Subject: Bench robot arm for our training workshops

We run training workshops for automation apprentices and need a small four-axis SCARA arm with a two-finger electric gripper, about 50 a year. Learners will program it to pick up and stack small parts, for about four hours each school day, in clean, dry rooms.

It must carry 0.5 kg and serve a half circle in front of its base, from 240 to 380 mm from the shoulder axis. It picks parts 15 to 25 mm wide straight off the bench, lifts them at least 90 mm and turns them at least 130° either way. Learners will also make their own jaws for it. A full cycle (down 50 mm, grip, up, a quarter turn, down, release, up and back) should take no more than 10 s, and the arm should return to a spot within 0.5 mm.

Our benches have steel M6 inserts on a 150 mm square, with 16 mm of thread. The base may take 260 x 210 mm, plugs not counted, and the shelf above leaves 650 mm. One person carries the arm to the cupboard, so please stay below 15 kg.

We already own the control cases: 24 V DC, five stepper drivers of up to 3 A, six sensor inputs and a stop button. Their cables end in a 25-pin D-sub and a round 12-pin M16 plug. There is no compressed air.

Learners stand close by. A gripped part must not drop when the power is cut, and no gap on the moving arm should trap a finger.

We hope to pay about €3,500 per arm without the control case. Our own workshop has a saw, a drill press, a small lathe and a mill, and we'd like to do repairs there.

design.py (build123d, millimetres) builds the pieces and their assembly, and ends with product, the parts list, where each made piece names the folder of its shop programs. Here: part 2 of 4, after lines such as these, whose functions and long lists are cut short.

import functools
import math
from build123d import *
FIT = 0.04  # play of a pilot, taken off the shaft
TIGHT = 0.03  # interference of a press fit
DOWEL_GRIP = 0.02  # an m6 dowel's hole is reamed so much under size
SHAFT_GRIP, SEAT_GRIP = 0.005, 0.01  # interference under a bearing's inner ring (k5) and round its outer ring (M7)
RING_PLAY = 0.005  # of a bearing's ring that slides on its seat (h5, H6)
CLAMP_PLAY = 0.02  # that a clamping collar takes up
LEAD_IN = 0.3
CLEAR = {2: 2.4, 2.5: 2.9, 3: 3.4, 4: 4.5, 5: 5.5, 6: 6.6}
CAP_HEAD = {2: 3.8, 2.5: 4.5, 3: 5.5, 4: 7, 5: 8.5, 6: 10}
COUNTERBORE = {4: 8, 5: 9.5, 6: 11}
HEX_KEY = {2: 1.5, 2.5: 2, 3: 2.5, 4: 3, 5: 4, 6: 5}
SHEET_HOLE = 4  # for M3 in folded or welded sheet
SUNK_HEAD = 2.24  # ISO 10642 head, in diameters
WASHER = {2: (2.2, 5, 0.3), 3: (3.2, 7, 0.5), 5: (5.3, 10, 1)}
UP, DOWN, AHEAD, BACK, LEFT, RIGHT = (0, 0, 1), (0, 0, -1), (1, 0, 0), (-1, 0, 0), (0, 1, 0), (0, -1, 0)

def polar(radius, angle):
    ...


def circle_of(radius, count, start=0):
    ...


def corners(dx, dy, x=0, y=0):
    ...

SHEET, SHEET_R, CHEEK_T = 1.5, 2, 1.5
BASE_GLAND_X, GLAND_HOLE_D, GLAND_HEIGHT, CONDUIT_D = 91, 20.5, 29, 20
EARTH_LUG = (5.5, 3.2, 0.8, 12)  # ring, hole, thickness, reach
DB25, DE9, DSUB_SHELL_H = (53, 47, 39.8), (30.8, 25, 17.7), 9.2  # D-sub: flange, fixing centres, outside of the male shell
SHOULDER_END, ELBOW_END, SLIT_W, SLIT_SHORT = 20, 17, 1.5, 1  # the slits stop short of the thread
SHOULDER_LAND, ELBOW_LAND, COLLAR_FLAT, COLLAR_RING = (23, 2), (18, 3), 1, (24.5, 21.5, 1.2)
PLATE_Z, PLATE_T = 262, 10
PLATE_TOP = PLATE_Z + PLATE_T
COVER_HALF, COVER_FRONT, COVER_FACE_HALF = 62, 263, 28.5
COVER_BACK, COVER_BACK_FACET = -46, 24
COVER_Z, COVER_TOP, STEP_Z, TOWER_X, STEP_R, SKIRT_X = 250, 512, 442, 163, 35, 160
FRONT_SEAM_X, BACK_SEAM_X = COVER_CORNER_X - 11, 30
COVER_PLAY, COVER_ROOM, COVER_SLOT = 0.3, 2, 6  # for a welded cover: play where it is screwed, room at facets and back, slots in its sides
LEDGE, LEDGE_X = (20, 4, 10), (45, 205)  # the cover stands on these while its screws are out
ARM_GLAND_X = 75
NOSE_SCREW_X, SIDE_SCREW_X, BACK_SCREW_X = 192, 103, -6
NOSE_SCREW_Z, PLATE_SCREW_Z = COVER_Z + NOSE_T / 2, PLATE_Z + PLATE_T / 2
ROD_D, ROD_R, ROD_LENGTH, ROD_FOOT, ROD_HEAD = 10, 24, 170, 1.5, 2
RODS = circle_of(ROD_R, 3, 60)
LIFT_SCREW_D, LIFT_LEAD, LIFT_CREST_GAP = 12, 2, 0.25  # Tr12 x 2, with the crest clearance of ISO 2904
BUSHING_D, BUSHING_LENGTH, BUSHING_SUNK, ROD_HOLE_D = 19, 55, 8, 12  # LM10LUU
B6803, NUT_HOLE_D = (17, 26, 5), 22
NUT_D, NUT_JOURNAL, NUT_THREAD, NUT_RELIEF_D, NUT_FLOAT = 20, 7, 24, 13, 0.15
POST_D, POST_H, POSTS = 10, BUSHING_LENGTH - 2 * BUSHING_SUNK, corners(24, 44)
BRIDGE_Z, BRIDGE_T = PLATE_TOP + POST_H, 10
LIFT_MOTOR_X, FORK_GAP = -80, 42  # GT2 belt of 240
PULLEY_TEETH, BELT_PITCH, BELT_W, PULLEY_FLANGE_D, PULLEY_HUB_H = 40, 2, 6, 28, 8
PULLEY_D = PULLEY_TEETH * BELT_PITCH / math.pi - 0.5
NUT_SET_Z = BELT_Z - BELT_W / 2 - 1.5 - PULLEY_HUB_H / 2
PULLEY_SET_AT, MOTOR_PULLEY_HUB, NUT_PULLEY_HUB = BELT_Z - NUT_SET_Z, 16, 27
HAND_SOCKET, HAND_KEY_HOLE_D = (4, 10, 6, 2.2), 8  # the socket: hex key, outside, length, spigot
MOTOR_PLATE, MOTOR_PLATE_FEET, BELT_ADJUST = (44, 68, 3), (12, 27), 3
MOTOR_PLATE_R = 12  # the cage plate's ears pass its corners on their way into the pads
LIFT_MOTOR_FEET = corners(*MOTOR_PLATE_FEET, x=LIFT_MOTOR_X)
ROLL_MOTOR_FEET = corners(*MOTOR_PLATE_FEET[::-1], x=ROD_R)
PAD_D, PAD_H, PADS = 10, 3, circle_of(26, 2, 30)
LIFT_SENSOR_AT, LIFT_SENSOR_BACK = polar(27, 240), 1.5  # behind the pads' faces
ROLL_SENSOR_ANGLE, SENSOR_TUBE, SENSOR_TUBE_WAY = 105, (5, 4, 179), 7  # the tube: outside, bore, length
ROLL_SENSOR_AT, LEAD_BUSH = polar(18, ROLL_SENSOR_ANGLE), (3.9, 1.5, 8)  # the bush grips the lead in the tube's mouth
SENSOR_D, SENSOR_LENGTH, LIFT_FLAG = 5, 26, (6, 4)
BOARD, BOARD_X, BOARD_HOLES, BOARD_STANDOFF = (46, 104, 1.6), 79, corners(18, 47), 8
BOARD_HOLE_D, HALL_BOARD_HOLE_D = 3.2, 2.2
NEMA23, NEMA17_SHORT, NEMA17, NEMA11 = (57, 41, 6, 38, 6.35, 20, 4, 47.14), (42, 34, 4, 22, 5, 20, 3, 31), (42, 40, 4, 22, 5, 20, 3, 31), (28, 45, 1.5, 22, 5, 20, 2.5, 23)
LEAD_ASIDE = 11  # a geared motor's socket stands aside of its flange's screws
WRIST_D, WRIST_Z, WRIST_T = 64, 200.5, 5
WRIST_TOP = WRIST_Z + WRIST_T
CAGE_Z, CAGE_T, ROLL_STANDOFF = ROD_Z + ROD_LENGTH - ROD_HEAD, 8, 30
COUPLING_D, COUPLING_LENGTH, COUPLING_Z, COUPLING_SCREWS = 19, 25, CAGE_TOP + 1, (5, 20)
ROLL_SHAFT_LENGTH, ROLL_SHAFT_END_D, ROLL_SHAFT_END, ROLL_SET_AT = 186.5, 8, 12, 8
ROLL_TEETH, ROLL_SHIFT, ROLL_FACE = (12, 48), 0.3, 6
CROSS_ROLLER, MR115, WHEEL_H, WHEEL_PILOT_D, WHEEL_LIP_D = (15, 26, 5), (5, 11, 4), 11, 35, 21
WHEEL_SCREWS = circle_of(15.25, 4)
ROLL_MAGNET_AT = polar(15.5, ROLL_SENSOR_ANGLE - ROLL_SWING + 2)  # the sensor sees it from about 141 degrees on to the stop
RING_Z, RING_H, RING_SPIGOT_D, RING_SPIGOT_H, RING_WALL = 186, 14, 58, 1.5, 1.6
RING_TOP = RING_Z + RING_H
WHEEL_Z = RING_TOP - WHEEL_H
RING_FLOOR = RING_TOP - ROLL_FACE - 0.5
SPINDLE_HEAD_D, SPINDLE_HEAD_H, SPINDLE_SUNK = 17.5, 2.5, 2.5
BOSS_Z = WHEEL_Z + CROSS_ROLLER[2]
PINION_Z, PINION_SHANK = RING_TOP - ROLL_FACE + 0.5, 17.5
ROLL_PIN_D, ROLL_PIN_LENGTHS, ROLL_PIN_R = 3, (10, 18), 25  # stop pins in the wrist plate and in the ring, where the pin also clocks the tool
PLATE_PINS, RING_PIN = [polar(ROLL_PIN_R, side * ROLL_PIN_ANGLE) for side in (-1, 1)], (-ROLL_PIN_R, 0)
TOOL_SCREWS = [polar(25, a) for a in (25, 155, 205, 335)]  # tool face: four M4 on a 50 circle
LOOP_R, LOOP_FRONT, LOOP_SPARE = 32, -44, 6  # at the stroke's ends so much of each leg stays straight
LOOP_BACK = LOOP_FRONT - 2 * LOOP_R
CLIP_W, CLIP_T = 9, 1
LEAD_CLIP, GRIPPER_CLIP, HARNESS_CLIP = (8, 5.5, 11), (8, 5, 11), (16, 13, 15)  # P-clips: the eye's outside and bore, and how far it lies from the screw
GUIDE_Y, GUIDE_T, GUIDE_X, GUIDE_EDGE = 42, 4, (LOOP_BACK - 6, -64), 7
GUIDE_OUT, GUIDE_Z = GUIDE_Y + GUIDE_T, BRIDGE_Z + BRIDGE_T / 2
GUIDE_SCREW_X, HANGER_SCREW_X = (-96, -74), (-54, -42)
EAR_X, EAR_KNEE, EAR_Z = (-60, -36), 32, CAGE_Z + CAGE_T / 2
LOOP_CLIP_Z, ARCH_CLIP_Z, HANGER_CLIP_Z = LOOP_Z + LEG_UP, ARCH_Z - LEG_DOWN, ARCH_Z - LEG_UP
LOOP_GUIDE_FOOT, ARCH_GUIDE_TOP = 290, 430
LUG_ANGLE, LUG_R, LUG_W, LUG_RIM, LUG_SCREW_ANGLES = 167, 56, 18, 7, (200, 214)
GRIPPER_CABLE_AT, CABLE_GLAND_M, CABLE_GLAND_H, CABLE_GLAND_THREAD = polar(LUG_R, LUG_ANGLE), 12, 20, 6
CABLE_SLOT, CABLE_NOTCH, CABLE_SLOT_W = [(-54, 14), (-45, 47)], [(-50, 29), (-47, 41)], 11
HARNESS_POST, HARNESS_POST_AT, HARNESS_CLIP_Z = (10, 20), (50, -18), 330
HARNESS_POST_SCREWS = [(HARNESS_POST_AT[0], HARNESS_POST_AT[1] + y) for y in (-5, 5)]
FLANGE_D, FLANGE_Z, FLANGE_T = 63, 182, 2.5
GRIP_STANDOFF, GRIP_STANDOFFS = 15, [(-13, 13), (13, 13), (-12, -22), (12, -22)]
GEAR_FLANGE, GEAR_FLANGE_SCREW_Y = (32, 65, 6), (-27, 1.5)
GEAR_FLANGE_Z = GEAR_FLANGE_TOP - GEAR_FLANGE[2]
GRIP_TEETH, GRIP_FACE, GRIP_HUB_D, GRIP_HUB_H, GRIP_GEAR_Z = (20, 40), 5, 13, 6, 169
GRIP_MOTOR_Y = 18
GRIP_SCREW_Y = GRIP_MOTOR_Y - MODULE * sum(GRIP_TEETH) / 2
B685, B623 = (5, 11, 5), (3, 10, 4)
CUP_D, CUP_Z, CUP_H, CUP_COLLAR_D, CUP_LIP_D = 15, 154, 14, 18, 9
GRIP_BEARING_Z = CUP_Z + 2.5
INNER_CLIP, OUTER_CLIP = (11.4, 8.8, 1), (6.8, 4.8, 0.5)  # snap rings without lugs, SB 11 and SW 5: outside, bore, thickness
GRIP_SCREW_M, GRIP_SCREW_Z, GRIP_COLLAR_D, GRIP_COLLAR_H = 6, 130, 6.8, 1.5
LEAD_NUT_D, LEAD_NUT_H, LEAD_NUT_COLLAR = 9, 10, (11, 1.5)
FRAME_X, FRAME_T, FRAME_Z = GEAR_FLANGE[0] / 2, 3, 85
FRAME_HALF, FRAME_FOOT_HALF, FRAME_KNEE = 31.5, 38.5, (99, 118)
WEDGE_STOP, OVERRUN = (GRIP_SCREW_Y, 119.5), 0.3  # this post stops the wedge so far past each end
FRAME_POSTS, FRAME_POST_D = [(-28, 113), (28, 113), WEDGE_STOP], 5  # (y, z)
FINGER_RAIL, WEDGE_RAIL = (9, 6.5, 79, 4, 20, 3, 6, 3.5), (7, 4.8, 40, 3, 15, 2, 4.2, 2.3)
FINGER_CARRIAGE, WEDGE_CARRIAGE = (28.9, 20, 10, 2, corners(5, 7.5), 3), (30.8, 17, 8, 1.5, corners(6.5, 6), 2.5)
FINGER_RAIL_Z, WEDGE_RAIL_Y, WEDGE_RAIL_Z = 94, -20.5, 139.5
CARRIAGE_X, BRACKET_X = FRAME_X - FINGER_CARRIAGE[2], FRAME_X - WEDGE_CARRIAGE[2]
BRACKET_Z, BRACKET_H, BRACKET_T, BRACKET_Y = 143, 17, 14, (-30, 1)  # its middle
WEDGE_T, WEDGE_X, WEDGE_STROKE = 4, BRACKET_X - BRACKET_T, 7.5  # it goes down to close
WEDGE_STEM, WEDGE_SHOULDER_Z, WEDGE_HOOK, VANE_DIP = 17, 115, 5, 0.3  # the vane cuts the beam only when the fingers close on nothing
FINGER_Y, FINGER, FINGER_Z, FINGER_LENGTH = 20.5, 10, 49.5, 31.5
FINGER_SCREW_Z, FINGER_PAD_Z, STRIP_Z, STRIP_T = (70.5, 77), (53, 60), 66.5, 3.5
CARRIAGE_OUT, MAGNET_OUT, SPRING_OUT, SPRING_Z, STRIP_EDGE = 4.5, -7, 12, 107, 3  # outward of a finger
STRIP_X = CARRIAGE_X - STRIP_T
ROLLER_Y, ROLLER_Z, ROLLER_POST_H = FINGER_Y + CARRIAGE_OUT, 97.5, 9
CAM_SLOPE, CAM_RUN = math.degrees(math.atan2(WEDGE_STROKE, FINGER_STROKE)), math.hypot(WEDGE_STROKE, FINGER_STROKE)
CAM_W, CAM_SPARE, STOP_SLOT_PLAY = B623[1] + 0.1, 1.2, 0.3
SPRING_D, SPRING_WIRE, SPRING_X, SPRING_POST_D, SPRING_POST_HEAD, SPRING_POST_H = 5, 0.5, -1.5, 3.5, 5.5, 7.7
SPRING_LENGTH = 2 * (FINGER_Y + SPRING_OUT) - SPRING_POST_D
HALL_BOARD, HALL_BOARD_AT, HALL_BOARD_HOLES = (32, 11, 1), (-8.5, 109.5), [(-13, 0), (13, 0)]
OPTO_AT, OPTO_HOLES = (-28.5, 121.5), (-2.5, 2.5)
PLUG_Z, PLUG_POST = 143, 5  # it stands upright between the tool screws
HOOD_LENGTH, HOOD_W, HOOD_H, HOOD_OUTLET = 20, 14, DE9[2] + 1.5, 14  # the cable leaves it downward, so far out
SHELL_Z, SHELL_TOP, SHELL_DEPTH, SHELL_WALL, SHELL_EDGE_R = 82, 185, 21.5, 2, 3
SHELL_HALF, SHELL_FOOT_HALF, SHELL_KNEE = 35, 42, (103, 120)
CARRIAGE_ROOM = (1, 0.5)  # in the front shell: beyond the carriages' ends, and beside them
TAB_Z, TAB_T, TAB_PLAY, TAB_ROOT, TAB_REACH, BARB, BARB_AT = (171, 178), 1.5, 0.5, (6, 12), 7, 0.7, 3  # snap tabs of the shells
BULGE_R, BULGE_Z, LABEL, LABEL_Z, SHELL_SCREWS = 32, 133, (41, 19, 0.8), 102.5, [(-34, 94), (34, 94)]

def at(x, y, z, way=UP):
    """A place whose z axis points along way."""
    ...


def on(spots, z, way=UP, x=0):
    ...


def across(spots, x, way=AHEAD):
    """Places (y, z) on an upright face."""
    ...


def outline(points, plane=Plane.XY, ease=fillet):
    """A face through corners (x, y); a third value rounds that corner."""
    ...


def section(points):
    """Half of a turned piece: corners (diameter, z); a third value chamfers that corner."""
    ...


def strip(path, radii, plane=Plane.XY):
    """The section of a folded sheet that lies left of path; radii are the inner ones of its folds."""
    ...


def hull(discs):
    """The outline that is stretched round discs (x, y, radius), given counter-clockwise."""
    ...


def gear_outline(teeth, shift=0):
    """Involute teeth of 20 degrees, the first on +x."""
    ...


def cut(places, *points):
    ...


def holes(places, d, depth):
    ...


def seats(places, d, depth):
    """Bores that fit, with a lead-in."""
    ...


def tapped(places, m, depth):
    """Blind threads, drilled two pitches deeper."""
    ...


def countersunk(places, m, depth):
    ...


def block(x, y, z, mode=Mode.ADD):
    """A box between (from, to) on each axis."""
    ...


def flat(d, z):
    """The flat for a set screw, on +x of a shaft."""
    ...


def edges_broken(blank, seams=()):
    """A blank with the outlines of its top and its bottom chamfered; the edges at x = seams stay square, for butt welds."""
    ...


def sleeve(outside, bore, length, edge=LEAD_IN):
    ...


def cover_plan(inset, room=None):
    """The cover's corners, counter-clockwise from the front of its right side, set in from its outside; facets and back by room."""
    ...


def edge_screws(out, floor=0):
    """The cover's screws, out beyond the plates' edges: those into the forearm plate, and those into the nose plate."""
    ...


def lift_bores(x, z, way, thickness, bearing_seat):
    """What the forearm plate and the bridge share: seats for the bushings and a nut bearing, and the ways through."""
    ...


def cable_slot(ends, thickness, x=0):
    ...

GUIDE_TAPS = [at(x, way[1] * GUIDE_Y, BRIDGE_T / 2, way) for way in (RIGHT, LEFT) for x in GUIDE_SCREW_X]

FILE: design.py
def make_bridge():
    (post_x, post_y), tail, fork, edge = POSTS[-1], LIFT_MOTOR_X - MOTOR_PLATE[0] / 2, MOTOR_PLATE[1] / 2, 6
    left = [(post_x + 10, 0), (post_x + edge, post_y + edge, edge), (-post_x - edge, post_y + edge, edge), (-post_x - edge, fork, edge), (GUIDE_X[1], fork, 2), (GUIDE_X[1], GUIDE_Y, 2),
            (tail, GUIDE_Y, 2), (tail, FORK_GAP / 2), (LIFT_MOTOR_X + FORK_GAP / 2, FORK_GAP / 2, 5)]
    with BuildPart() as piece:
        extrude(outline(left + [(p[0], -p[1], *p[2:]) for p in left[:0:-1]]), BRIDGE_T, UP)
        lift_bores(0, 0, DOWN, BRIDGE_T, B6803[1] + RING_PLAY)  # it lifts off its bearing for a new belt
        cable_slot(CABLE_NOTCH, BRIDGE_T)
        holes(on(LIFT_MOTOR_FEET, BRIDGE_T), 4, BRIDGE_T)
        tapped(GUIDE_TAPS, 4, 9.5)
    return piece.part


GUIDE_HOLES = [(x, 0) for x in GUIDE_SCREW_X]
LOOP_CLIP_HOLE, ARCH_CLIP_HOLE = (LOOP_BACK + LEAD_CLIP[2], LOOP_CLIP_Z - GUIDE_Z), (LOOP_BACK + GRIPPER_CLIP[2], ARCH_CLIP_Z - GUIDE_Z)


def make_loop_guide():
    """Lies flat, y up from its screws; the loop runs on its top face."""
    (back, front), foot, top = GUIDE_X, LOOP_GUIDE_FOOT - GUIDE_Z, LOOP_CLIP_HOLE[1] + GUIDE_EDGE
    with BuildPart() as piece:
        extrude(outline([(back, foot, LOOP_R), (front, foot, 4), (front, top, 4), (back, top, 4)]), GUIDE_T, UP)
        countersunk(on(GUIDE_HOLES, GUIDE_T), 4, GUIDE_T)
        holes(on([LOOP_CLIP_HOLE], GUIDE_T), 4, GUIDE_T)
    return piece.part


def make_arch_guide():
    """Lies flat, y up from its screws; the arch runs on its underside, and the cable comes to it under the step at its back."""
    (back, front), tail, step, top = GUIDE_X, GUIDE_SCREW_X[0] - GUIDE_EDGE, ARCH_CLIP_HOLE[1] - GUIDE_EDGE, ARCH_GUIDE_TOP - GUIDE_Z
    with BuildPart() as piece:
        extrude(outline([(back, step, 2), (tail, step, 2), (tail, -GUIDE_EDGE, 4), (front, -GUIDE_EDGE, 4), (front, top, 4), (back, top, LOOP_R)]), GUIDE_T, UP)
        countersunk(on(GUIDE_HOLES, 0, DOWN), 4, GUIDE_T)
        holes(on([ARCH_CLIP_HOLE], GUIDE_T), 4, GUIDE_T)
    return piece.part


POST_FOOT_TAPS = on([(0, y - HARNESS_POST_AT[1]) for _, y in HARNESS_POST_SCREWS], 0, DOWN)
POST_CLIP_TAP = at(0, HARNESS_POST[1] / 2, HARNESS_CLIP_Z - PLATE_TOP, LEFT)


def make_harness_post():
    with BuildPart() as piece:
        Box(*HARNESS_POST, HARNESS_CLIP_Z + GUIDE_EDGE - PLATE_TOP, align=(Align.CENTER, Align.CENTER, Align.MIN))
        tapped([*POST_FOOT_TAPS, POST_CLIP_TAP], 4, 12)
    return piece.part


def make_lift_nut():
    d, journal, top, set_z = NUT_D - FIT, B6803[0] + SHAFT_GRIP, POST_H + NUT_JOURNAL, NUT_SET_Z - PLATE_TOP
    with BuildPart() as piece:
        revolve(section([(NUT_RELIEF_D, -NUT_JOURNAL), (journal, -NUT_JOURNAL, LEAD_IN), (journal, 0), (d, 0, LEAD_IN), (d, POST_H - NUT_FLOAT, LEAD_IN), (journal, POST_H - NUT_FLOAT), (journal, top, LEAD_IN),
                         (LIFT_SCREW_D, top), (LIFT_SCREW_D, top - NUT_THREAD), (NUT_RELIEF_D, top - NUT_THREAD)]), Axis.Z)
        flat(NUT_D, (set_z - 3, set_z + 3))
    return piece.part


def make_hand_socket():
    """Sits in the bore of the lift motor's pulley, under the shaft; a hex key turns the lift by it when the power is cut."""
    key, outside, length, spigot = HAND_SOCKET
    d = NEMA17[4] - FIT
    with BuildPart() as piece:
        revolve(section([(0, -length), (outside, -length, LEAD_IN), (outside, 0), (d, 0), (d, spigot, LEAD_IN), (0, spigot)]), Axis.Z)
        hex_socket(key, key - length, key)
    return piece.part


def make_motor_plate():
    with BuildPart() as piece:
        with BuildSketch():
            RectangleRounded(*MOTOR_PLATE[:2], MOTOR_PLATE_R)
            Circle(NEMA17[3] / 2 + 0.15, mode=Mode.SUBTRACT)
            with Locations(*corners(*MOTOR_PLATE_FEET)):
                SlotCenterToCenter(BELT_ADJUST, CLEAR[4], mode=Mode.SUBTRACT)
        extrude(amount=MOTOR_PLATE[2])
        holes(on(motor_holes(NEMA17), MOTOR_PLATE[2]), CLEAR[3], MOTOR_PLATE[2])  # NEMA 17 face
    return piece.part


def make_junction_board():
    with BuildPart() as piece:
        with BuildSketch():
            Rectangle(*BOARD[:2])
        extrude(amount=BOARD[2])
        holes(on(BOARD_HOLES, BOARD[2]), BOARD_HOLE_D, BOARD[2])
    return piece.part


# ================================================================ cover
COVER_PLAN = [p[:2] for p in cover_plan(0)]
FRONT_PATH = [(FRONT_SEAM_X, -COVER_HALF), *COVER_PLAN[:4], (FRONT_SEAM_X, COVER_HALF)]
BACK_PATH = [(BACK_SEAM_X, COVER_HALF), *COVER_PLAN[4:], (BACK_SEAM_X, -COVER_HALF)]
ROOF_PATH = [(COVER_FRONT - SHEET, COVER_TOP - STEP_Z), (TOWER_X, COVER_TOP - STEP_Z), (TOWER_X, 0), (COVER_BACK + SHEET, 0)]
COVER_OUT = SHEET + COVER_PLAY


def front_blank():
    with BuildPart() as piece:
        extrude(strip(FRONT_PATH, [SHEET_R] * 4), COVER_TOP - COVER_Z, UP)
        holes(edge_screws(COVER_OUT, COVER_Z)[1][2:], SHEET_HOLE, SHEET)
    return piece.part


def make_cover_front():
    return edges_broken(front_blank(), [FRONT_SEAM_X])


def side_blank():
    step, top, notch = STEP_Z - COVER_Z, COVER_TOP - COVER_Z, PLATE_Z - COVER_Z
    with BuildPart() as piece:
        extrude(outline([(FRONT_SEAM_X, 0), (FRONT_SEAM_X, top), (TOWER_X, top, SHEET_R + SHEET), (TOWER_X, step, STEP_R), (BACK_SEAM_X, step), (BACK_SEAM_X, notch), (SKIRT_X, notch, 1), (SKIRT_X, 0, 1)]), SHEET, UP)
        with BuildSketch():
            with Locations((NOSE_SCREW_X, NOSE_SCREW_Z - COVER_Z), (SIDE_SCREW_X, PLATE_SCREW_Z - COVER_Z)):
                SlotOverall(COVER_SLOT, SHEET_HOLE)
        extrude(amount=SHEET, mode=Mode.SUBTRACT)
    return piece.part


def make_cover_side():
    return edges_broken(side_blank(), [FRONT_SEAM_X, BACK_SEAM_X])


def make_cover_ledge():
    with BuildPart() as piece:
        Box(*LEDGE, align=(Align.CENTER, Align.CENTER, Align.MIN))
    return piece.part


def make_cover_back():
    with BuildPart() as piece:
        extrude(strip(BACK_PATH, [SHEET_R] * 4), STEP_Z - PLATE_Z, UP)
        with BuildSketch(Plane.XZ):
            with Locations((BACK_SCREW_X, PLATE_SCREW_Z - PLATE_Z)):
                SlotOverall(COVER_SLOT, SHEET_HOLE)
        extrude(amount=COVER_HALF, both=True, mode=Mode.SUBTRACT)
    return piece.part


def make_cover_roof():
    with BuildPart() as piece:
        extrude(strip(ROOF_PATH, [SHEET_R, STEP_R], Plane.XZ), COVER_HALF, both=True)
        extrude(outline(cover_plan(SHEET)), COVER_TOP, both=True, mode=Mode.INTERSECT)
        holes([at(ARM_GLAND_X, 0, 0)], GLAND_HOLE_D, SHEET)
    return piece.part


# ================================================================ cage and wrist
def make_guide_rod():
    d = ROD_D - 0.01  # g6 shafting
    with BuildPart() as piece:
        revolve(section([(0, 0), (d, 0, 0.5), (d, ROD_LENGTH, 0.5), (0, ROD_LENGTH)]), Axis.Z)
        tapped([at(0, 0, 0, DOWN), at(0, 0, ROD_LENGTH)], 4, 12)
    return piece.part


EAR_TAPS = [at(LOOP_FRONT - LEAD_CLIP[2], -GUIDE_OUT, CAGE_T / 2, RIGHT), *[at(x, GUIDE_Y, CAGE_T / 2, LEFT) for x in HANGER_SCREW_X]]


def make_cage_plate():
    """Its right ear carries the clip of the roll axis's leads, its left ear the hanger."""
    (back, front), root = EAR_X, EAR_KNEE - 4
    ear = lambda side, end: [(back, side * EAR_KNEE, 4), (back, side * end, 1), (front, side * end, 1), (front, side * EAR_KNEE, 4), (front + root, side * (EAR_KNEE - root))]
    with BuildPart() as piece:
        extrude(hull([(*RODS[1], 9), (*RODS[2], 9), (*ROLL_MOTOR_FEET[2], 6), (*ROLL_MOTOR_FEET[3], 6), (*RODS[0], 9), (*ROLL_SENSOR_AT, 6)]), CAGE_T, UP)
        extrude(outline([*ear(-1, GUIDE_OUT), *ear(1, GUIDE_Y)[::-1], (back + EAR_KNEE - 6, 0, 10)]), CAGE_T, UP)
        seats(on(RODS, 0, DOWN), ROD_D, ROD_HEAD)
        seats([at(0, 0, 0, DOWN)], LIFT_SCREW_D, ROD_HEAD)
        holes(on(RODS, CAGE_T), CLEAR[4], CAGE_T)
        holes([at(0, 0, CAGE_T)], CLEAR[5], CAGE_T)
        holes([at(ROD_R, 0, CAGE_T)], ROD_HOLE_D, CAGE_T)
        seats(on([ROLL_SENSOR_AT], 0, DOWN), SENSOR_TUBE[0] + 0.1, CAGE_T)
        holes(on(ROLL_MOTOR_FEET, CAGE_T), 4, CAGE_T)
        tapped(EAR_TAPS, 4, 9.5)
    return piece.part


HANGER_HOLES, HANGER_CLIP_HOLE = [(x, 0) for x in HANGER_SCREW_X], (LOOP_FRONT - GRIPPER_CLIP[2], HANGER_CLIP_Z - EAR_Z)


def make_clip_hanger():
    """Lies flat, y up from its screws. It sets the arch's clip so low that the arch stays under the cover's step."""
    (back, front), foot = EAR_X, HANGER_CLIP_HOLE[1] - GUIDE_EDGE
    with BuildPart() as piece:
        extrude(outline([(back, foot, 3), (front, foot, 3), (front, GUIDE_EDGE, 3), (back, GUIDE_EDGE, 3)]), GUIDE_T, UP)
        countersunk(on(HANGER_HOLES, 0, DOWN), 4, GUIDE_T)
        holes(on([HANGER_CLIP_HOLE], GUIDE_T), 4, GUIDE_T)
    return piece.part


def make_sensor_tube():
    """Carries the roll sensor in its foot, and its lead past the lift's belt; it comes out with the cage plate."""
    outside, bore, length = SENSOR_TUBE
    with BuildPart() as piece:
        with BuildSketch():
            Circle(outside / 2)
            Circle(bore / 2, mode=Mode.SUBTRACT)
        extrude(amount=length)
    return piece.part


def lug_screws(radius):
    return [Rot(0, 0, angle) * at(radius, 0, WRIST_T / 2, AHEAD) for angle in LUG_SCREW_ANGLES]


def make_wrist_plate():
    boss = BOSS_Z - WRIST_Z
    with BuildPart() as piece:
        revolve(section([(0, boss + SPINDLE_SUNK), (CROSS_ROLLER[0], boss + SPINDLE_SUNK), (CROSS_ROLLER[0], boss, LEAD_IN), (SPINDLE_HEAD_D, boss), (SPINDLE_HEAD_D, 0), (WRIST_D, 0, LEAD_IN), (WRIST_D, WRIST_T, 0.5), (0, WRIST_T)]), Axis.Z)
        seats(on(RODS, WRIST_T), ROD_D, ROD_FOOT)
        seats([at(0, 0, WRIST_T)], LIFT_SCREW_D, ROD_FOOT)
        countersunk(on(RODS, 0, DOWN), 4, WRIST_T)
        holes([at(0, 0, WRIST_T)], CLEAR[5], WRIST_T - boss)
        seats([at(ROD_R, 0, WRIST_T)], MR115[1] - SEAT_GRIP, MR115[2])
        holes([at(ROD_R, 0, WRIST_T)], MR115[1] - 2, WRIST_T)
        seats(on([ROLL_SENSOR_AT], WRIST_T), SENSOR_TUBE[0] + 0.1, WRIST_T)
        holes(on([LIFT_SENSOR_AT], WRIST_T), *LIFT_FLAG)
        holes(on(PLATE_PINS, WRIST_T), ROLL_PIN_D - DOWEL_GRIP, WRIST_T)
        tapped(lug_screws(WRIST_D / 2), 3, 6.5)
    return piece.part


def make_gland_lug():
    """Sits on the wrist plate's rear rim, and holds the gland of the gripper's cable clear of all that turns"""
    (first, last), seat = LUG_SCREW_ANGLES, WRIST_D / 2
    half = (last - first) / 2
    corner = (seat + LUG_RIM) / math.cos(math.radians(half))
    beside = lambda radius, side: tuple(Vector(polar(radius, LUG_ANGLE)) + polar(side * LUG_W / 2, LUG_ANGLE + 90))[:2]
    with BuildPart() as piece:
        with BuildSketch():
            add(outline([(0, 0), beside(0, -1), beside(LUG_R, -1), beside(LUG_R, 1), *[polar(corner, angle) for angle in (first - half, first + half, last + half)]]))
            with Locations(GRIPPER_CABLE_AT):
                Circle(LUG_W / 2)
            Circle(seat, mode=Mode.SUBTRACT)
        extrude(amount=WRIST_T)
        holes(on([GRIPPER_CABLE_AT], WRIST_T), CABLE_GLAND_M, WRIST_T)  # M12 x 1.5
        holes(lug_screws(seat + LUG_RIM), CLEAR[3], LUG_RIM + 1)
    return piece.part


def make_lift_flag():
    """Steel, which the lift's sensor sees from further off than the aluminium round it."""
    return sleeve(LIFT_FLAG[0] - FIT, 0, LIFT_FLAG[1])


def make_wrist_spindle():
    d, pilot, seat = CROSS_ROLLER[0] + SHAFT_GRIP, CROSS_ROLLER[0] - FIT, SPINDLE_HEAD_H + CROSS_ROLLER[2]
    top = seat + SPINDLE_SUNK - 0.2  # short of the plate, so that it clamps the inner ring
    with BuildPart() as piece:
        revolve(section([(0, 0), (SPINDLE_HEAD_D, 0, LEAD_IN), (SPINDLE_HEAD_D, SPINDLE_HEAD_H), (d, SPINDLE_HEAD_H), (d, seat), (pilot, seat), (pilot, top, LEAD_IN), (0, top)]), Axis.Z)
        countersunk([at(0, 0, 0, DOWN)], 5, top)
    return piece.part


def make_wrist_ring():
    spigot, room, floor, recess = RING_SPIGOT_D - FIT, WRIST_D - 2 * RING_WALL, RING_FLOOR - RING_Z, WHEEL_Z - RING_Z
    with BuildPart() as piece:
        revolve(section([(WHEEL_LIP_D, -RING_SPIGOT_H), (spigot, -RING_SPIGOT_H, LEAD_IN), (spigot, 0), (WRIST_D, 0, 0.5), (WRIST_D, RING_H, LEAD_IN), (room, RING_H), (room, floor),
                         (WHEEL_PILOT_D, floor, LEAD_IN), (WHEEL_PILOT_D, recess), (WHEEL_LIP_D, recess)]), Axis.Z)
        countersunk(on(WHEEL_SCREWS, -RING_SPIGOT_H, DOWN), 2.5, recess + RING_SPIGOT_H)
        holes(on(TOOL_SCREWS, -RING_SPIGOT_H, DOWN), 4, floor + RING_SPIGOT_H)
        holes(on([RING_PIN], -RING_SPIGOT_H, DOWN), ROLL_PIN_D - DOWEL_GRIP, floor + RING_SPIGOT_H)
    return piece.part


def make_roll_wheel():
    pilot = WHEEL_PILOT_D - FIT
    with BuildPart() as piece:
        revolve(section([(0, 0), (pilot, 0, LEAD_IN), (pilot, WHEEL_H - ROLL_FACE), (0, WHEEL_H - ROLL_FACE)]), Axis.Z)
        with BuildSketch(Plane.XY.offset(WHEEL_H - ROLL_FACE)):
            add(gear_outline(ROLL_TEETH[1], -ROLL_SHIFT))
        extrude(amount=ROLL_FACE)
        seats([at(0, 0, 0, DOWN)], CROSS_ROLLER[1] - SEAT_GRIP, CROSS_ROLLER[2])
        holes([at(0, 0, WHEEL_H)], WHEEL_LIP_D, WHEEL_H)
        tapped(on(WHEEL_SCREWS, 0, DOWN), 2.5, 7)
        holes(on([ROLL_MAGNET_AT], WHEEL_H), 3, 2)
    return piece.part


def make_roll_pinion():
    face, seat, d = RING_TOP - PINION_Z, WRIST_TOP - MR115[2] - PINION_Z, MR115[0]
    set_z = WRIST_TOP + ROLL_SET_AT - PINION_Z
    with BuildPart() as piece:
        extrude(gear_outline(ROLL_TEETH[0], ROLL_SHIFT), face, UP)
        revolve(section([(0, face), (d + 1.5, face), (d + 1.5, seat), (d + SHAFT_GRIP, seat), (d + SHAFT_GRIP, seat + MR115[2]), (d - FIT, seat + MR115[2]),
                         (d - FIT, seat + PINION_SHANK, LEAD_IN), (0, seat + PINION_SHANK)]), Axis.Z)
        flat(d, (set_z - 3, set_z + 3))
    return piece.part


def make_roll_shaft():
    top, end, nose = ROLL_SHAFT_LENGTH, ROLL_SHAFT_END_D - FIT, MR115[0] + 1.8
    with BuildPart() as piece:
        revolve(section([(0, 0), (nose, 0), (nose, 0.5), (ROD_D, 0.5, LEAD_IN), (ROD_D, top - ROLL_SHAFT_END), (end, top - ROLL_SHAFT_END), (end, top, LEAD_IN), (0, top)]), Axis.Z)
        cut([at(0, 0, 0, DOWN)], (MR115[0], 0), (MR115[0], -PINION_SHANK), (0, -PINION_SHANK - 0.3 * MR115[0]))
        holes([at(ROD_D / 2, 0, ROLL_SET_AT, AHEAD)], 2.5, ROD_D / 2)
        flat(ROLL_SHAFT_END_D, (top - ROLL_SHAFT_END + 2, top))
    return piece.part


# ================================================================ gripper
GRIP_MOTOR_SCREWS = corners(NEMA11[7] / 2, NEMA11[7] / 2, y=GRIP_MOTOR_Y)
FRAME_SCREWS = [(y, GEAR_FLANGE_Z + GEAR_FLANGE[2] / 2) for y in GEAR_FLANGE_SCREW_Y] + FRAME_POSTS
rail_holes = lambda size: [(k - (size[3] - 1) / 2) * size[4] for k in range(size[3])]
FINGER_RAIL_SCREWS, RAIL_SCREWS = [(y, FINGER_RAIL_Z) for y in rail_holes(FINGER_RAIL)], [(WEDGE_RAIL_Y, WEDGE_RAIL_Z + z) for z in rail_holes(WEDGE_RAIL)]
WEDGE_SCREWS = [(WEDGE_RAIL_Y + v, BRACKET_Z + u) for u, v in WEDGE_CARRIAGE[4]]
HALL_SCREWS = [(HALL_BOARD_AT[0] + u, HALL_BOARD_AT[1] + v) for u, v in HALL_BOARD_HOLES]
OPTO_SCREWS = [(OPTO_AT[0], OPTO_AT[1] + z) for z in OPTO_HOLES]

PLUG_SCREWS = [(0, PLUG_Z + side * DE9[1] / 2) for side in (-1, 1)]
lowered = lambda spots, z: [(u, v - z) for u, v in spots]


def make_mounting_flange():
    top = FLANGE_T + RING_SPIGOT_H
    with BuildPart() as piece:
        revolve(section([(0, 0), (FLANGE_D, 0, LEAD_IN), (FLANGE_D, top, LEAD_IN), (RING_SPIGOT_D, top, LEAD_IN), (RING_SPIGOT_D, FLANGE_T), (0, FLANGE_T)]), Axis.Z)
        holes(on(TOOL_SCREWS, FLANGE_T), CLEAR[4], FLANGE_T)
        countersunk(on(GRIP_STANDOFFS, FLANGE_T), 2.5, FLANGE_T)
        seats(on([RING_PIN], FLANGE_T), ROLL_PIN_D + DOWEL_GRIP, FLANGE_T)  # the ring's pin lets it on one way only
    return piece.part


def make_gear_flange():
    top = GEAR_FLANGE[2]
    with BuildPart() as piece:
        Box(*GEAR_FLANGE, align=(Align.CENTER, Align.CENTER, Align.MIN))
        seats([at(0, GRIP_MOTOR_Y, 0, DOWN)], NEMA11[3], top)  # NEMA 11 face
        seats([at(0, GRIP_SCREW_Y, 0, DOWN)], CUP_D, top)
        holes(on(GRIP_MOTOR_SCREWS, top), CLEAR[2.5], top)
        holes(on(GRIP_STANDOFFS, top), 2.5, top)
        tapped([at(way[0] * FRAME_X, y, top / 2, way) for y in GEAR_FLANGE_SCREW_Y for way in (AHEAD, BACK)], 3, 6)
    return piece.part


def frame_plate():
    """What both frame plates share. They lie flat: x across the gripper, y up from their lower edge, the inner face at z = 0."""
    side = [(FRAME_FOOT_HALF, 0, 2), (FRAME_FOOT_HALF, FRAME_KNEE[0] - FRAME_Z), (FRAME_HALF, FRAME_KNEE[1] - FRAME_Z), (FRAME_HALF, GRIP_GEAR_Z - FRAME_Z, 1)]
    extrude(outline(side + [(-p[0], *p[1:]) for p in side[::-1]]), FRAME_T, UP)
    holes(on(lowered(SHELL_SCREWS, FRAME_Z), FRAME_T), 2.5, FRAME_T)


def make_front_plate():
    with BuildPart() as piece:
        frame_plate()
        countersunk(on(lowered(FRAME_SCREWS, FRAME_Z), FRAME_T), 3, FRAME_T)
        holes(on(lowered(FINGER_RAIL_SCREWS, FRAME_Z), FRAME_T), 3, FRAME_T)
        holes(on(lowered(RAIL_SCREWS + HALL_SCREWS, FRAME_Z), FRAME_T), 2, FRAME_T)
    return piece.part


def make_rear_plate():
    seen = lambda spots: on([(-y, z) for y, z in lowered(spots, FRAME_Z)], FRAME_T)
    with BuildPart() as piece:
        frame_plate()
        countersunk(seen(FRAME_SCREWS), 3, FRAME_T)
        countersunk(seen(OPTO_SCREWS), 2, FRAME_T)
        holes(seen(PLUG_SCREWS), 3, FRAME_T)
        with BuildSketch():
            with Locations((0, PLUG_Z - FRAME_Z)):
                RectangleRounded(10, DE9[2], 2)
        extrude(amount=FRAME_T, mode=Mode.SUBTRACT)
    return piece.part


def make_plate_standoff():
    length = 2 * FRAME_X
    with BuildPart() as piece:
        revolve(section([(0, 0), (FRAME_POST_D, 0), (FRAME_POST_D, length), (0, length)]), Axis.Z)
        tapped([at(0, 0, 0, DOWN), at(0, 0, length)], 3, 7)
    return piece.part


def make_bearing_cup():
    d, collar, seat = CUP_D - FIT, GEAR_FLANGE_Z - CUP_Z, GRIP_BEARING_Z - CUP_Z
    bore, lip, groove = B685[1] - SEAT_GRIP, seat + 2 * B685[2], seat - INNER_CLIP[2] - 0.1
    with BuildPart() as piece:
        revolve(section([(bore, 0, LEAD_IN), (CUP_D, 0, LEAD_IN), (CUP_D, collar - 1.5), (CUP_COLLAR_D, collar - 1.5), (CUP_COLLAR_D, collar), (d, collar), (d, CUP_H, 0.5), (CUP_LIP_D, CUP_H),
                         (CUP_LIP_D, lip), (bore, lip), (bore, seat), (INNER_CLIP[0], seat), (INNER_CLIP[0], groove), (bore, groove)]), Axis.Z)
    return piece.part


def make_grip_screw():
    d, seat, top = B685[0], GRIP_BEARING_Z - GRIP_SCREW_Z, GRIP_GEAR_Z + GRIP_HUB_H + GRIP_FACE - GRIP_SCREW_Z
    collar, clip, relief = seat - GRIP_COLLAR_H, seat + 2 * B685[2], GRIP_SCREW_M - 1.5
    set_z = GRIP_GEAR_Z + GRIP_HUB_H / 2 - GRIP_SCREW_Z
    with BuildPart() as piece:
        revolve(section([(0, 0), (GRIP_SCREW_M, 0, 0.7), (GRIP_SCREW_M, collar - 2), (relief, collar - 2), (relief, collar), (GRIP_COLLAR_D, collar), (GRIP_COLLAR_D, seat), (d + SHAFT_GRIP, seat),
                         (d + SHAFT_GRIP, clip), (OUTER_CLIP[1], clip), (OUTER_CLIP[1], clip + OUTER_CLIP[2] + 0.1), (d - FIT, clip + OUTER_CLIP[2] + 0.1), (d - FIT, top, LEAD_IN), (0, top)]), Axis.Z)
        flat(d, (set_z - 2.5, set_z + 2.5))
    return piece.part


def grip_gear(teeth):
    with BuildPart() as piece:
        revolve(section([(0, 0), (GRIP_HUB_D, 0, LEAD_IN), (GRIP_HUB_D, GRIP_HUB_H), (0, GRIP_HUB_H)]), Axis.Z)
        with BuildSketch(Plane.XY.offset(GRIP_HUB_H)):
            add(gear_outline(teeth))
        extrude(amount=GRIP_FACE)
        seats([at(0, 0, 0, DOWN)], NEMA11[4], GRIP_HUB_H + GRIP_FACE)
        holes([at(GRIP_HUB_D / 2, 0, GRIP_HUB_H / 2, AHEAD)], 3, GRIP_HUB_D / 2)
    return piece.part


def make_grip_pinion():
    return grip_gear(GRIP_TEETH[0])


def make_grip_wheel():
    return grip_gear(GRIP_TEETH[1])


def make_lead_nut():
    d, (collar, top) = LEAD_NUT_D + TIGHT, LEAD_NUT_COLLAR
    with BuildPart() as piece:
        revolve(section([(GRIP_SCREW_M, -LEAD_NUT_H), (d, -LEAD_NUT_H, LEAD_IN), (d, 0), (collar, 0), (collar, top), (GRIP_SCREW_M, top)]), Axis.Z)
    return piece.part


def make_nut_bracket():
    with BuildPart() as piece:
        block((WEDGE_X, BRACKET_X), BRACKET_Y, (-BRACKET_H / 2, BRACKET_H / 2))
        seats([at(0, GRIP_SCREW_Y, BRACKET_H / 2)], LEAD_NUT_D, BRACKET_H)
        holes(across(lowered(WEDGE_SCREWS, BRACKET_Z), BRACKET_X), CLEAR[2], BRACKET_T)
    return piece.part


def on_cam(run, above=0):
    """A point of the wedge: inward along a slot from where its roller stands open, and above the slot's middle."""
    return tuple(Vector(ROLLER_Y, 0) + polar(run, 180 - CAM_SLOPE) + polar(above, 90 - CAM_SLOPE))[:2]


CAM_SLOTS = [[(side * y, z) for y, z in (on_cam(-2 * CAM_SPARE), on_cam(CAM_RUN + CAM_SPARE))] for side in (-1, 1)]
STOP_SLOT = [(WEDGE_STOP[0], WEDGE_STOP[1] - ROLLER_Z + z) for z in (STOP_SLOT_PLAY - OVERRUN, WEDGE_STROKE + OVERRUN - STOP_SLOT_PLAY)]


def wedge_blank():
    """Lies flat, its origin midway between the rollers."""
    pad, top, vane = BRACKET_Z - BRACKET_H / 2 - ROLLER_Z, BRACKET_Z + BRACKET_H / 2 - ROLLER_Z, OPTO_AT[1] + WEDGE_STROKE - VANE_DIP - ROLLER_Z
    shoulder, vane_tip = WEDGE_SHOULDER_Z - ROLLER_Z, OPTO_AT[0] + 4
    side = [on_cam(-CAM_SPARE, -CAM_W / 2 - 0.5), (*on_cam(-CAM_SPARE, CAM_W / 2 + WEDGE_HOOK), 2), (WEDGE_STEM, shoulder, 3)]
    stem = [(0, shoulder, 3), (0, top, 2), (BRACKET_Y[0], top, 2), (BRACKET_Y[0], pad, 2), (vane_tip, pad, 1), (vane_tip, vane), (-WEDGE_STEM, vane, 2)]
    with BuildPart() as piece:
        extrude(outline(side + stem + [(-p[0], *p[1:]) for p in side[::-1]]), WEDGE_T, UP)
        with BuildSketch():
            SlotCenterPoint((Vector(*STOP_SLOT[0]) + STOP_SLOT[1]) / 2, STOP_SLOT[1], FRAME_POST_D + 2 * STOP_SLOT_PLAY)
        extrude(amount=WEDGE_T, mode=Mode.SUBTRACT)
    return piece.part


def make_wedge():
    with BuildPart() as piece:
        add(wedge_blank())
        with BuildSketch():
            for mouth, end in CAM_SLOTS:
                SlotCenterPoint((Vector(*mouth) + end) / 2, end, CAM_W)
        extrude(amount=WEDGE_T, mode=Mode.SUBTRACT)
        holes(on(lowered(WEDGE_SCREWS, ROLLER_Z), WEDGE_T), CLEAR[2], WEDGE_T)
    return piece.part


STRIP_SCREWS = [(CARRIAGE_OUT + u, FINGER_RAIL_Z + v) for u, v in FINGER_CARRIAGE[4]]


def make_jaw_strip():
    """Lies flat, x outward from the finger's middle, y up from the rail. Turned over, it serves the other finger."""
    foot, top, tongue = STRIP_SCREWS[0][1] - STRIP_EDGE - FINGER_RAIL_Z, SPRING_Z + STRIP_EDGE - FINGER_RAIL_Z, STRIP_Z - FINGER_RAIL_Z
    inner, outer = MAGNET_OUT - STRIP_EDGE, SPRING_OUT + STRIP_EDGE
    with BuildPart() as piece:
        extrude(outline([(-FINGER / 2, tongue), (FINGER / 2, tongue), (FINGER / 2, foot, 1), (outer, foot, 2), (outer, top, 2), (inner, top, 2), (inner, foot, 2), (-FINGER / 2, foot, 1)]), STRIP_T / 2, both=True)
        holes(on(lowered(STRIP_SCREWS + [(0, z) for z in FINGER_SCREW_Z], FINGER_RAIL_Z), STRIP_T / 2), CLEAR[3], STRIP_T)
        holes(on([(CARRIAGE_OUT, ROLLER_Z - FINGER_RAIL_Z)], STRIP_T / 2), 3, STRIP_T)  # M3
        holes(on([(x, SPRING_Z - FINGER_RAIL_Z) for x in (MAGNET_OUT, SPRING_OUT)], STRIP_T / 2), 3, STRIP_T)  # reamed, for magnet and spring post
    return piece.part


def make_roller_post():
    with BuildPart() as piece:
        revolve(section([(3.2, 0), (5, 0), (5, ROLLER_POST_H), (3.2, ROLLER_POST_H)]), Axis.Z)
    return piece.part


def make_spring_post():
    """A spool that keeps the spring's loop."""
    d, head, middle = SPRING_POST_D, SPRING_POST_HEAD, STRIP_X - SPRING_X
    low, high = middle - SPRING_D / 2 - 0.2, middle + SPRING_D / 2 + 0.2
    with BuildPart() as piece:
        revolve(section([(0, -STRIP_T), (3 - FIT, -STRIP_T, LEAD_IN), (3 - FIT, 0), (head, 0), (head, low), (d, low), (d, high), (head, high), (head, SPRING_POST_H, LEAD_IN), (0, SPRING_POST_H)]), Axis.Z)
    return piece.part


def make_finger_spring():
    with BuildPart() as piece:
        with BuildSketch():
            Circle(SPRING_D / 2)
            Circle(SPRING_D / 2 - SPRING_WIRE, mode=Mode.SUBTRACT)
        extrude(amount=SPRING_LENGTH)
    return piece.part


def make_finger():
    with BuildPart() as piece:
        Box(FINGER, FINGER, FINGER_LENGTH, align=(Align.CENTER, Align.CENTER, Align.MIN))
        block((STRIP_X, FINGER), (-FINGER, FINGER), (STRIP_Z - FINGER_Z, FINGER_LENGTH), Mode.SUBTRACT)  # rebate for the jaw strip
        holes([at(STRIP_X, 0, z - FINGER_Z, AHEAD) for z in FINGER_SCREW_Z], 3, FINGER)
        holes([at(0, FINGER / 2, z - FINGER_Z, LEFT) for z in FINGER_PAD_Z], 3, FINGER)  # M3, for the user's own jaws
    return piece.part


def make_hall_board():
    with BuildPart() as piece:
        with BuildSketch():
            Rectangle(*HALL_BOARD[:2])
        extrude(amount=HALL_BOARD[2])
        holes(on(HALL_BOARD_HOLES, HALL_BOARD[2]), HALL_BOARD_HOLE_D, HALL_BOARD[2])
    return piece.part


def shell_face(inset, top):
    """The gripper's outline from the front, set in from its outside; z from its underside."""
    knee, waist, radius = SHELL_KNEE[0] - SHELL_Z, SHELL_KNEE[1] - SHELL_Z, max(SHELL_EDGE_R + 0.5 - inset, 1)
    slip = inset * math.tan(math.atan2(SHELL_FOOT_HALF - SHELL_HALF, waist - knee) / 2)
    side = [(SHELL_FOOT_HALF - inset, inset, radius), (SHELL_FOOT_HALF - inset, knee - slip, 12 - inset), (SHELL_HALF - inset, waist - slip, 30 + inset), (SHELL_HALF - inset, top - SHELL_Z, radius)]
    return outline(side + [(-y, z, r) for y, z, r in side[::-1]], Plane.YZ)


@functools.cache
def half_shell():
    """A half of the gripper's case, toward +x, with its bulge, label recess and screw pads."""
    bulge, rim, room = BULGE_Z - SHELL_Z, FLANGE_Z - SHELL_Z, SHELL_DEPTH - SHELL_WALL
    seat = rim - 0.2
    with BuildPart() as swelling:
        revolve(outline([(0, bulge), (BULGE_R, bulge, 5), (BULGE_R, seat), (0, seat)], Plane.XZ), Axis.Z)
        split(bisect_by=Plane.YZ.offset(room), keep=Keep.TOP)
        block((room, SHELL_DEPTH), (-BULGE_R + 2, BULGE_R - 2), (bulge - 6, seat))
        fillet([e for e in swelling.edges(Select.NEW) if abs(e.center().X - SHELL_DEPTH) < 0.01 and e.center().Z < seat - 1], 4)
    with BuildPart() as piece:
        extrude(shell_face(0, SHELL_TOP), SHELL_DEPTH, AHEAD)
        fillet(piece.faces().sort_by(Axis.X)[-1].edges(), SHELL_EDGE_R)
        add(swelling.part)
        holes([at(0, 0, SHELL_TOP - SHELL_Z)], 2 * BULGE_R + 0.6, SHELL_TOP - SHELL_Z - seat)
        extrude(shell_face(SHELL_WALL, FLANGE_Z - SHELL_WALL), room, AHEAD, mode=Mode.SUBTRACT)
        revolve(outline([(0, bulge + SHELL_WALL), (BULGE_R - SHELL_WALL, bulge + SHELL_WALL, 3), (BULGE_R - SHELL_WALL, rim), (0, rim)], Plane.XZ), Axis.Z, mode=Mode.SUBTRACT)
        with BuildSketch(Plane.YZ.offset(SHELL_DEPTH)):
            with Locations((0, LABEL_Z - SHELL_Z)):
                RectangleRounded(*LABEL[:2], 1)
        extrude(amount=-LABEL[2], mode=Mode.SUBTRACT)
        with BuildSketch(Plane.YZ.offset(room)):
            with Locations(*lowered(SHELL_SCREWS, SHELL_Z), *[(side * (FRAME_HALF - 4), bulge + 20) for side in (-1, 1)]):
                Circle(2.5)
        extrude(amount=FRAME_X + FRAME_T - room)
        countersunk(across(lowered(SHELL_SCREWS, SHELL_Z), SHELL_DEPTH), 2.5, SHELL_WALL + 1)
    return piece.part


def make_front_shell():
    reach, wall = FINGER_Y + SPRING_OUT + STRIP_EDGE + 1, SHELL_HALF - SHELL_WALL
    face, back, (root, end) = wall - TAB_PLAY, wall - TAB_PLAY - TAB_T, TAB_ROOT
    barb = [(TAB_PLAY - BARB_AT, face), (-BARB_AT - BARB, wall + BARB), (-BARB_AT - BARB - 0.5, wall + BARB), (-TAB_REACH, face)]  # a 45 degree ramp lets it go
    tab = [(end, back), (end, wall), (root, wall), (root, face), *barb, (-TAB_REACH, back)]
    with BuildPart() as piece:
        add(half_shell())
        block((0, CARRIAGE_X + 1), (-reach, reach), (0, SHELL_WALL), Mode.SUBTRACT)  # the jaw strips run here
        with BuildSketch(Plane.YZ):
            with Locations((0, FINGER_RAIL_Z - SHELL_Z)):
                RectangleRounded(2 * (ROLLER_Y + CARRIAGE_ROOM[0]) + FINGER_CARRIAGE[0], FINGER_CARRIAGE[1] + 2 * CARRIAGE_ROOM[1], 0.5)
        extrude(amount=FRAME_X + 0.5, mode=Mode.SUBTRACT)
        for side in (-1, 1):
            extrude(outline([(x, side * y) for x, y in tab], Plane.XY.offset(TAB_Z[0] - SHELL_Z)), TAB_Z[1] - TAB_Z[0], UP)
    return piece.part


def make_rear_shell():
    deep = SHELL_HALF - SHELL_WALL + BARB + 0.2
    with BuildPart() as piece:
        add(half_shell())
        block((BARB_AT - 0.1, TAB_REACH + TAB_PLAY), (-deep, deep), (TAB_Z[0] - TAB_PLAY - SHELL_Z, TAB_Z[1] + TAB_PLAY - SHELL_Z), Mode.SUBTRACT)  # recesses for the barbs
        with BuildSketch(Plane.YZ):
            with Locations((0, PLUG_Z - SHELL_Z)):
                RectangleRounded(HOOD_W + 2, DE9[0] + 2, 1)  # passes the plug
        extrude(amount=BULGE_R + 1, mode=Mode.SUBTRACT)
    return piece.part


# ================================================================ bought parts
def hex_socket(key, z, depth):
    with Locations((0, 0, z - depth)):
        add(hexagon(key, depth), mode=Mode.SUBTRACT)


@functools.cache
def hexagon(across_flats, height):
    with BuildPart() as prism:
        with BuildSketch():
            RegularPolygon(across_flats / 2, 6, major_radius=False)
        extrude(amount=height)
    return prism.part


@functools.cache
def cap_screw(m, length):
    with BuildPart() as piece:
        revolve(section([(0, -length), (m, -length, 0.12 * m), (m, 0), (CAP_HEAD[m], 0), (CAP_HEAD[m], m, 0.1 * m), (0, m)]), Axis.Z)
        hex_socket(HEX_KEY[m], m, 0.55 * m)
    return piece.part


@functools.cache
def sunk_screw(m, length):
    with BuildPart() as piece:
        revolve(section([(0, -length), (m, -length, 0.1 * m), (m, (1 - SUNK_HEAD) * m / 2), (SUNK_HEAD * m, 0), (0, 0)]), Axis.Z)
        hex_socket(0.6 * m, 0, 0.44 * m)
    return piece.part


@functools.cache
def button_screw(m, length):
    head, top = {3: 5.7, 6: 10.5}[m], 0.55 * m
    with BuildPart() as piece:
        revolve(section([(0, -length), (m, -length, 0.1 * m), (m, 0), (head, 0), (head, 0.15 * top), (0.9 * head, 0.4 * top), (0.7 * head, 0.75 * top), (0.45 * head, top), (0, top)]), Axis.Z)
        hex_socket(0.66 * m, top, 0.6 * top)
    return piece.part


@functools.cache
def set_screw(m, length):
    with BuildPart() as piece:
        revolve(section([(0, -length), (m, -length, 0.12 * m), (m, 0), (0, 0)]), Axis.Z)
        hex_socket(m / 2, 0, 0.39 * length)
    return piece.part


@functools.cache
def ring(outside, bore, height):
    with BuildPart() as piece:
        revolve(section([(bore, 0), (outside, 0), (outside, height), (bore, height)]), Axis.Z)
    return piece.part


def circlip(size):
    outside, bore, thickness = size
    with BuildPart() as piece:
        add(ring(*size))
        block((0, outside), (-bore / 6, bore / 6), (0, thickness), Mode.SUBTRACT)
    return piece.part


def pad():
    with BuildPart() as piece:
        revolve(section([(0, -PAD_H), (0.84 * PAD_D, -PAD_H), (PAD_D, 0), (0, 0)]), Axis.Z)
    return piece.part


def washer(m):
    return ring(WASHER[m][1], WASHER[m][0], WASHER[m][2])


@functools.cache
def nut(m, across_flats, height):
    with BuildPart() as piece:
        add(hexagon(across_flats, height))
        holes([at(0, 0, height)], m, height)
    return piece.part


@functools.cache
def standoff(m, across_flats, length, stud):
    with BuildPart() as piece:
        add(hexagon(across_flats, length))
        revolve(section([(0, -stud), (m, -stud, LEAD_IN), (m, 0), (0, 0)]), Axis.Z)
        holes([at(0, 0, length)], m, standoff_depth(m, length))
    return piece.part


def standoff_depth(m, length):
    return min(length - 0.5, 3 * m)


def inner_ring(size):
    return ring(size[0] + 0.32 * (size[1] - size[0]), size[0], size[2])


@functools.cache
def outer_ring(size):
    return sleeve(size[1], size[0] + 0.32 * (size[1] - size[0]) + 0.5, size[2])


def locknut(size):
    m, _, outside, width = size
    with BuildPart() as piece:
        revolve(section([(m, 0), (outside - 7, 0), (outside, 2), (outside, width, 0.5), (m, width)]), Axis.Z)
        with PolarLocations(outside / 2, 4):
            Box(4, 5, 2 * width, mode=Mode.SUBTRACT)
    return piece.part


def collar(size):
    """Its middle at z = 0, its slit on +x, the flat of its bore on -x; the screw comes from +y."""
    bore, outside, width, m, radius, _ = size
    seat = m - 1 - outside / 2
    with BuildPart() as piece:
        with Locations((0, 0, -width / 2)):
            add(sleeve(outside, bore, width))
        block((-bore / 2, COLLAR_FLAT - bore / 2), (-bore / 3, bore / 3), (-width / 2, width / 2))
        block((0, outside), (-SLIT_W / 2, SLIT_W / 2), (-width, width), Mode.SUBTRACT)
        cut([at(radius, outside / 2, 0, LEFT)], (COUNTERBORE[m], 0), (COUNTERBORE[m], seat), (CLEAR[m], seat), (CLEAR[m], -outside / 2), (m, -outside / 2), (m, -outside), (0, -outside))
    return piece.part


def collar_screw(size):
    _, _, _, m, radius, length = size
    return at(radius, m - 1, 0, LEFT) * cap_screw(m, length)


def dowel(d, length):
    return sleeve(d, 0, length, d / 10)


def earth_lug():
    """Its barrel toward -x."""
    outside, bore, thickness, reach = EARTH_LUG
    with BuildPart() as piece:
        add(ring(outside, bore, thickness))
        block((-reach / 2, -bore / 2 - 0.2), (-1.5, 1.5), (0, thickness))
        block((-reach, -reach / 2), (-1.5, 1.5), (0, 3))
    return piece.part


def cable_clip(size):
    """Its screw at the origin, its eye on +x and along y."""
    outside, bore, reach = size
    with BuildPart() as piece:
        block((-CLIP_W / 2, reach + 1), (-CLIP_W / 2, CLIP_W / 2), (0, CLIP_T))
        with Locations(at(reach, 0, outside / 2, LEFT)):
            Cylinder(outside / 2 - 0.1, CLIP_W)
            Cylinder(bore / 2, CLIP_W, mode=Mode.SUBTRACT)
        holes([at(0, 0, CLIP_T)], CLEAR[4], CLIP_T)
    return piece.part


def cable_gland():
    """Its thread below z = 0; drawn tight on the gripper's cable."""
    with BuildPart() as piece:
        add(hexagon(15, 3.5))
        revolve(section([(0, -CABLE_GLAND_THREAD), (CABLE_GLAND_M, -CABLE_GLAND_THREAD, 0.5), (CABLE_GLAND_M, 5.5), (16.8, 5.5), (16.8, CABLE_GLAND_H, 2.4), (0, CABLE_GLAND_H)]), Axis.Z)
        holes([at(0, 0, CABLE_GLAND_H)], GRIPPER_CLIP[1], CABLE_GLAND_H + CABLE_GLAND_THREAD)
    return piece.part


@functools.cache
def proximity_sensor():
    """Its face at z = 0."""
    return ring(SENSOR_D, 0, SENSOR_LENGTH)


def motor_holes(motor):
    return corners(motor[7] / 2, motor[7] / 2)


@functools.cache
def stator(motor):
    """Its face at z = 0, the socket for its lead on +x."""
    frame, length, corner, pilot, shaft, _, m, _ = motor
    with BuildPart() as piece:
        with BuildSketch() as face:
            Rectangle(frame, frame)
            chamfer(face.vertices(), corner)
        extrude(amount=-length)
        revolve(section([(0, 0), (pilot - FIT, 0), (pilot - FIT, 2, LEAD_IN), (0, 2)]), Axis.Z)
        holes([at(0, 0, -6)], 0.6 * frame + 0.4, length - 12)
        holes([at(0, 0, 2)], shaft + 0.1, length)
        if motor == NEMA11:
            block((3, 10), (-6, 6), (-length - 3, -length))
        elif motor == NEMA17:
            block((frame / 2, frame / 2 + 6), (-8, 8), (1 - length, 9 - length))
        else:
            block((frame / 2, frame / 2 + 6), (LEAD_ASIDE - 5, LEAD_ASIDE + 5), (1 - length, 9 - length))
        if motor in (NEMA11, NEMA17):
            holes(on(motor_holes(motor), 0), m, 4.5)
    return piece.part


@functools.cache
def rotor(motor, geared=False):
    """In a geared motor its shaft ends in the reducer's wave generator."""
    frame, length, _, _, shaft, reach, _, _ = motor
    with BuildPart() as piece:
        revolve(section([(0, 2.1 - length), (shaft, 2.1 - length), (shaft, 6.1 - length), (0.6 * frame, 6.1 - length), (0.6 * frame, -6.1), (shaft, -6.1), (shaft, reach, LEAD_IN), (0, reach)]), Axis.Z)
        if not geared:
            flat(shaft, (4, reach))
    return piece.part


def reducer_case(reducer, motor):
    """Its output face at z = 0, the motor on its square end."""
    body, length, pilot, shaft, _, _, _, m, screw_circle = reducer
    with BuildPart() as piece:
        revolve(section([(0, 15 - length), (body, 15 - length), (body, 0, 0.5), (pilot - FIT, 0), (pilot - FIT, 2, LEAD_IN), (0, 2)]), Axis.Z)
        with BuildSketch(Plane.XY.offset(-length)) as face:
            Rectangle(max(body, motor[0]), max(body, motor[0]))
            chamfer(face.vertices(), motor[2])
        extrude(amount=15)
        holes([at(0, 0, -length, DOWN)], motor[3], 2.1)
        holes([at(0, 0, -14)], 0.7 * body + 0.2, length - 30)
        holes([at(0, 0, 2)], shaft + 0.1, length + 2)
        holes(on(circle_of(screw_circle / 2, 4, 45), 0), m, 2 * m + 1)
    return piece.part


def reducer_output(reducer, motor):
    """Flexspline and keyed shaft."""
    body, length, _, shaft, reach, key, key_top, _, _ = reducer
    cup, half = motor[5] + 0.5 - length, (key - CLAMP_PLAY) / 2  # the key is h9
    with BuildPart() as piece:
        revolve(section([(0, cup), (0.7 * body, cup), (0.7 * body, -14.1), (shaft - 0.02, -14.1), (shaft - 0.02, reach, 0.5), (0, reach)]), Axis.Z)
        block((0, key_top), (-half, half), (0.35 * reach, reach - 1.5))
    return piece.part


def pulley(bore, hub, m):
    """The middle of its teeth at z = 0, its hub above them."""
    half = BELT_W / 2 + 0.5
    with BuildPart() as piece:
        with BuildSketch():
            Circle(PULLEY_D / 2)
            with PolarLocations(PULLEY_D / 2 - 0.2, PULLEY_TEETH):
                Circle(0.55, mode=Mode.SUBTRACT)
        extrude(amount=half, both=True)
        revolve(section([(0, -half - 1), (PULLEY_FLANGE_D, -half - 1), (PULLEY_FLANGE_D, -half), (0, -half)]), Axis.Z)
        revolve(section([(0, half), (PULLEY_FLANGE_D, half), (PULLEY_FLANGE_D, half + 1), (hub, half + 1), (hub, half + 1 + PULLEY_HUB_H), (0, half + 1 + PULLEY_HUB_H)]), Axis.Z)
        holes([at(0, 0, 4 * half)], bore, 8 * half)
        holes([at(hub / 2, 0, PULLEY_SET_AT, AHEAD)], m, hub / 2)
    return piece.part


def belt():
    with BuildPart() as piece:
        with BuildSketch():
            with Locations((LIFT_MOTOR_X / 2, 0)):
                SlotCenterToCenter(-LIFT_MOTOR_X, PULLEY_D + 1.6)
                SlotCenterToCenter(-LIFT_MOTOR_X, PULLEY_D, mode=Mode.SUBTRACT)
        extrude(amount=BELT_W / 2, both=True)
    return piece.part


def coupling():
    with BuildPart() as piece:
        add(sleeve(COUPLING_D, NEMA17[4], COUPLING_LENGTH))
        holes([at(0, 0, 0, DOWN)], ROLL_SHAFT_END_D, COUPLING_LENGTH / 2 - 1)
        holes([at(COUPLING_D / 2, 0, z, AHEAD) for z in COUPLING_SCREWS], 4, COUPLING_D / 2)
        for k in range(4):
            block((-COUPLING_D, 5) if k % 2 else (-5, COUPLING_D), (-COUPLING_D, COUPLING_D), (9 + 2 * k, 9.5 + 2 * k), Mode.SUBTRACT)
    return piece.part
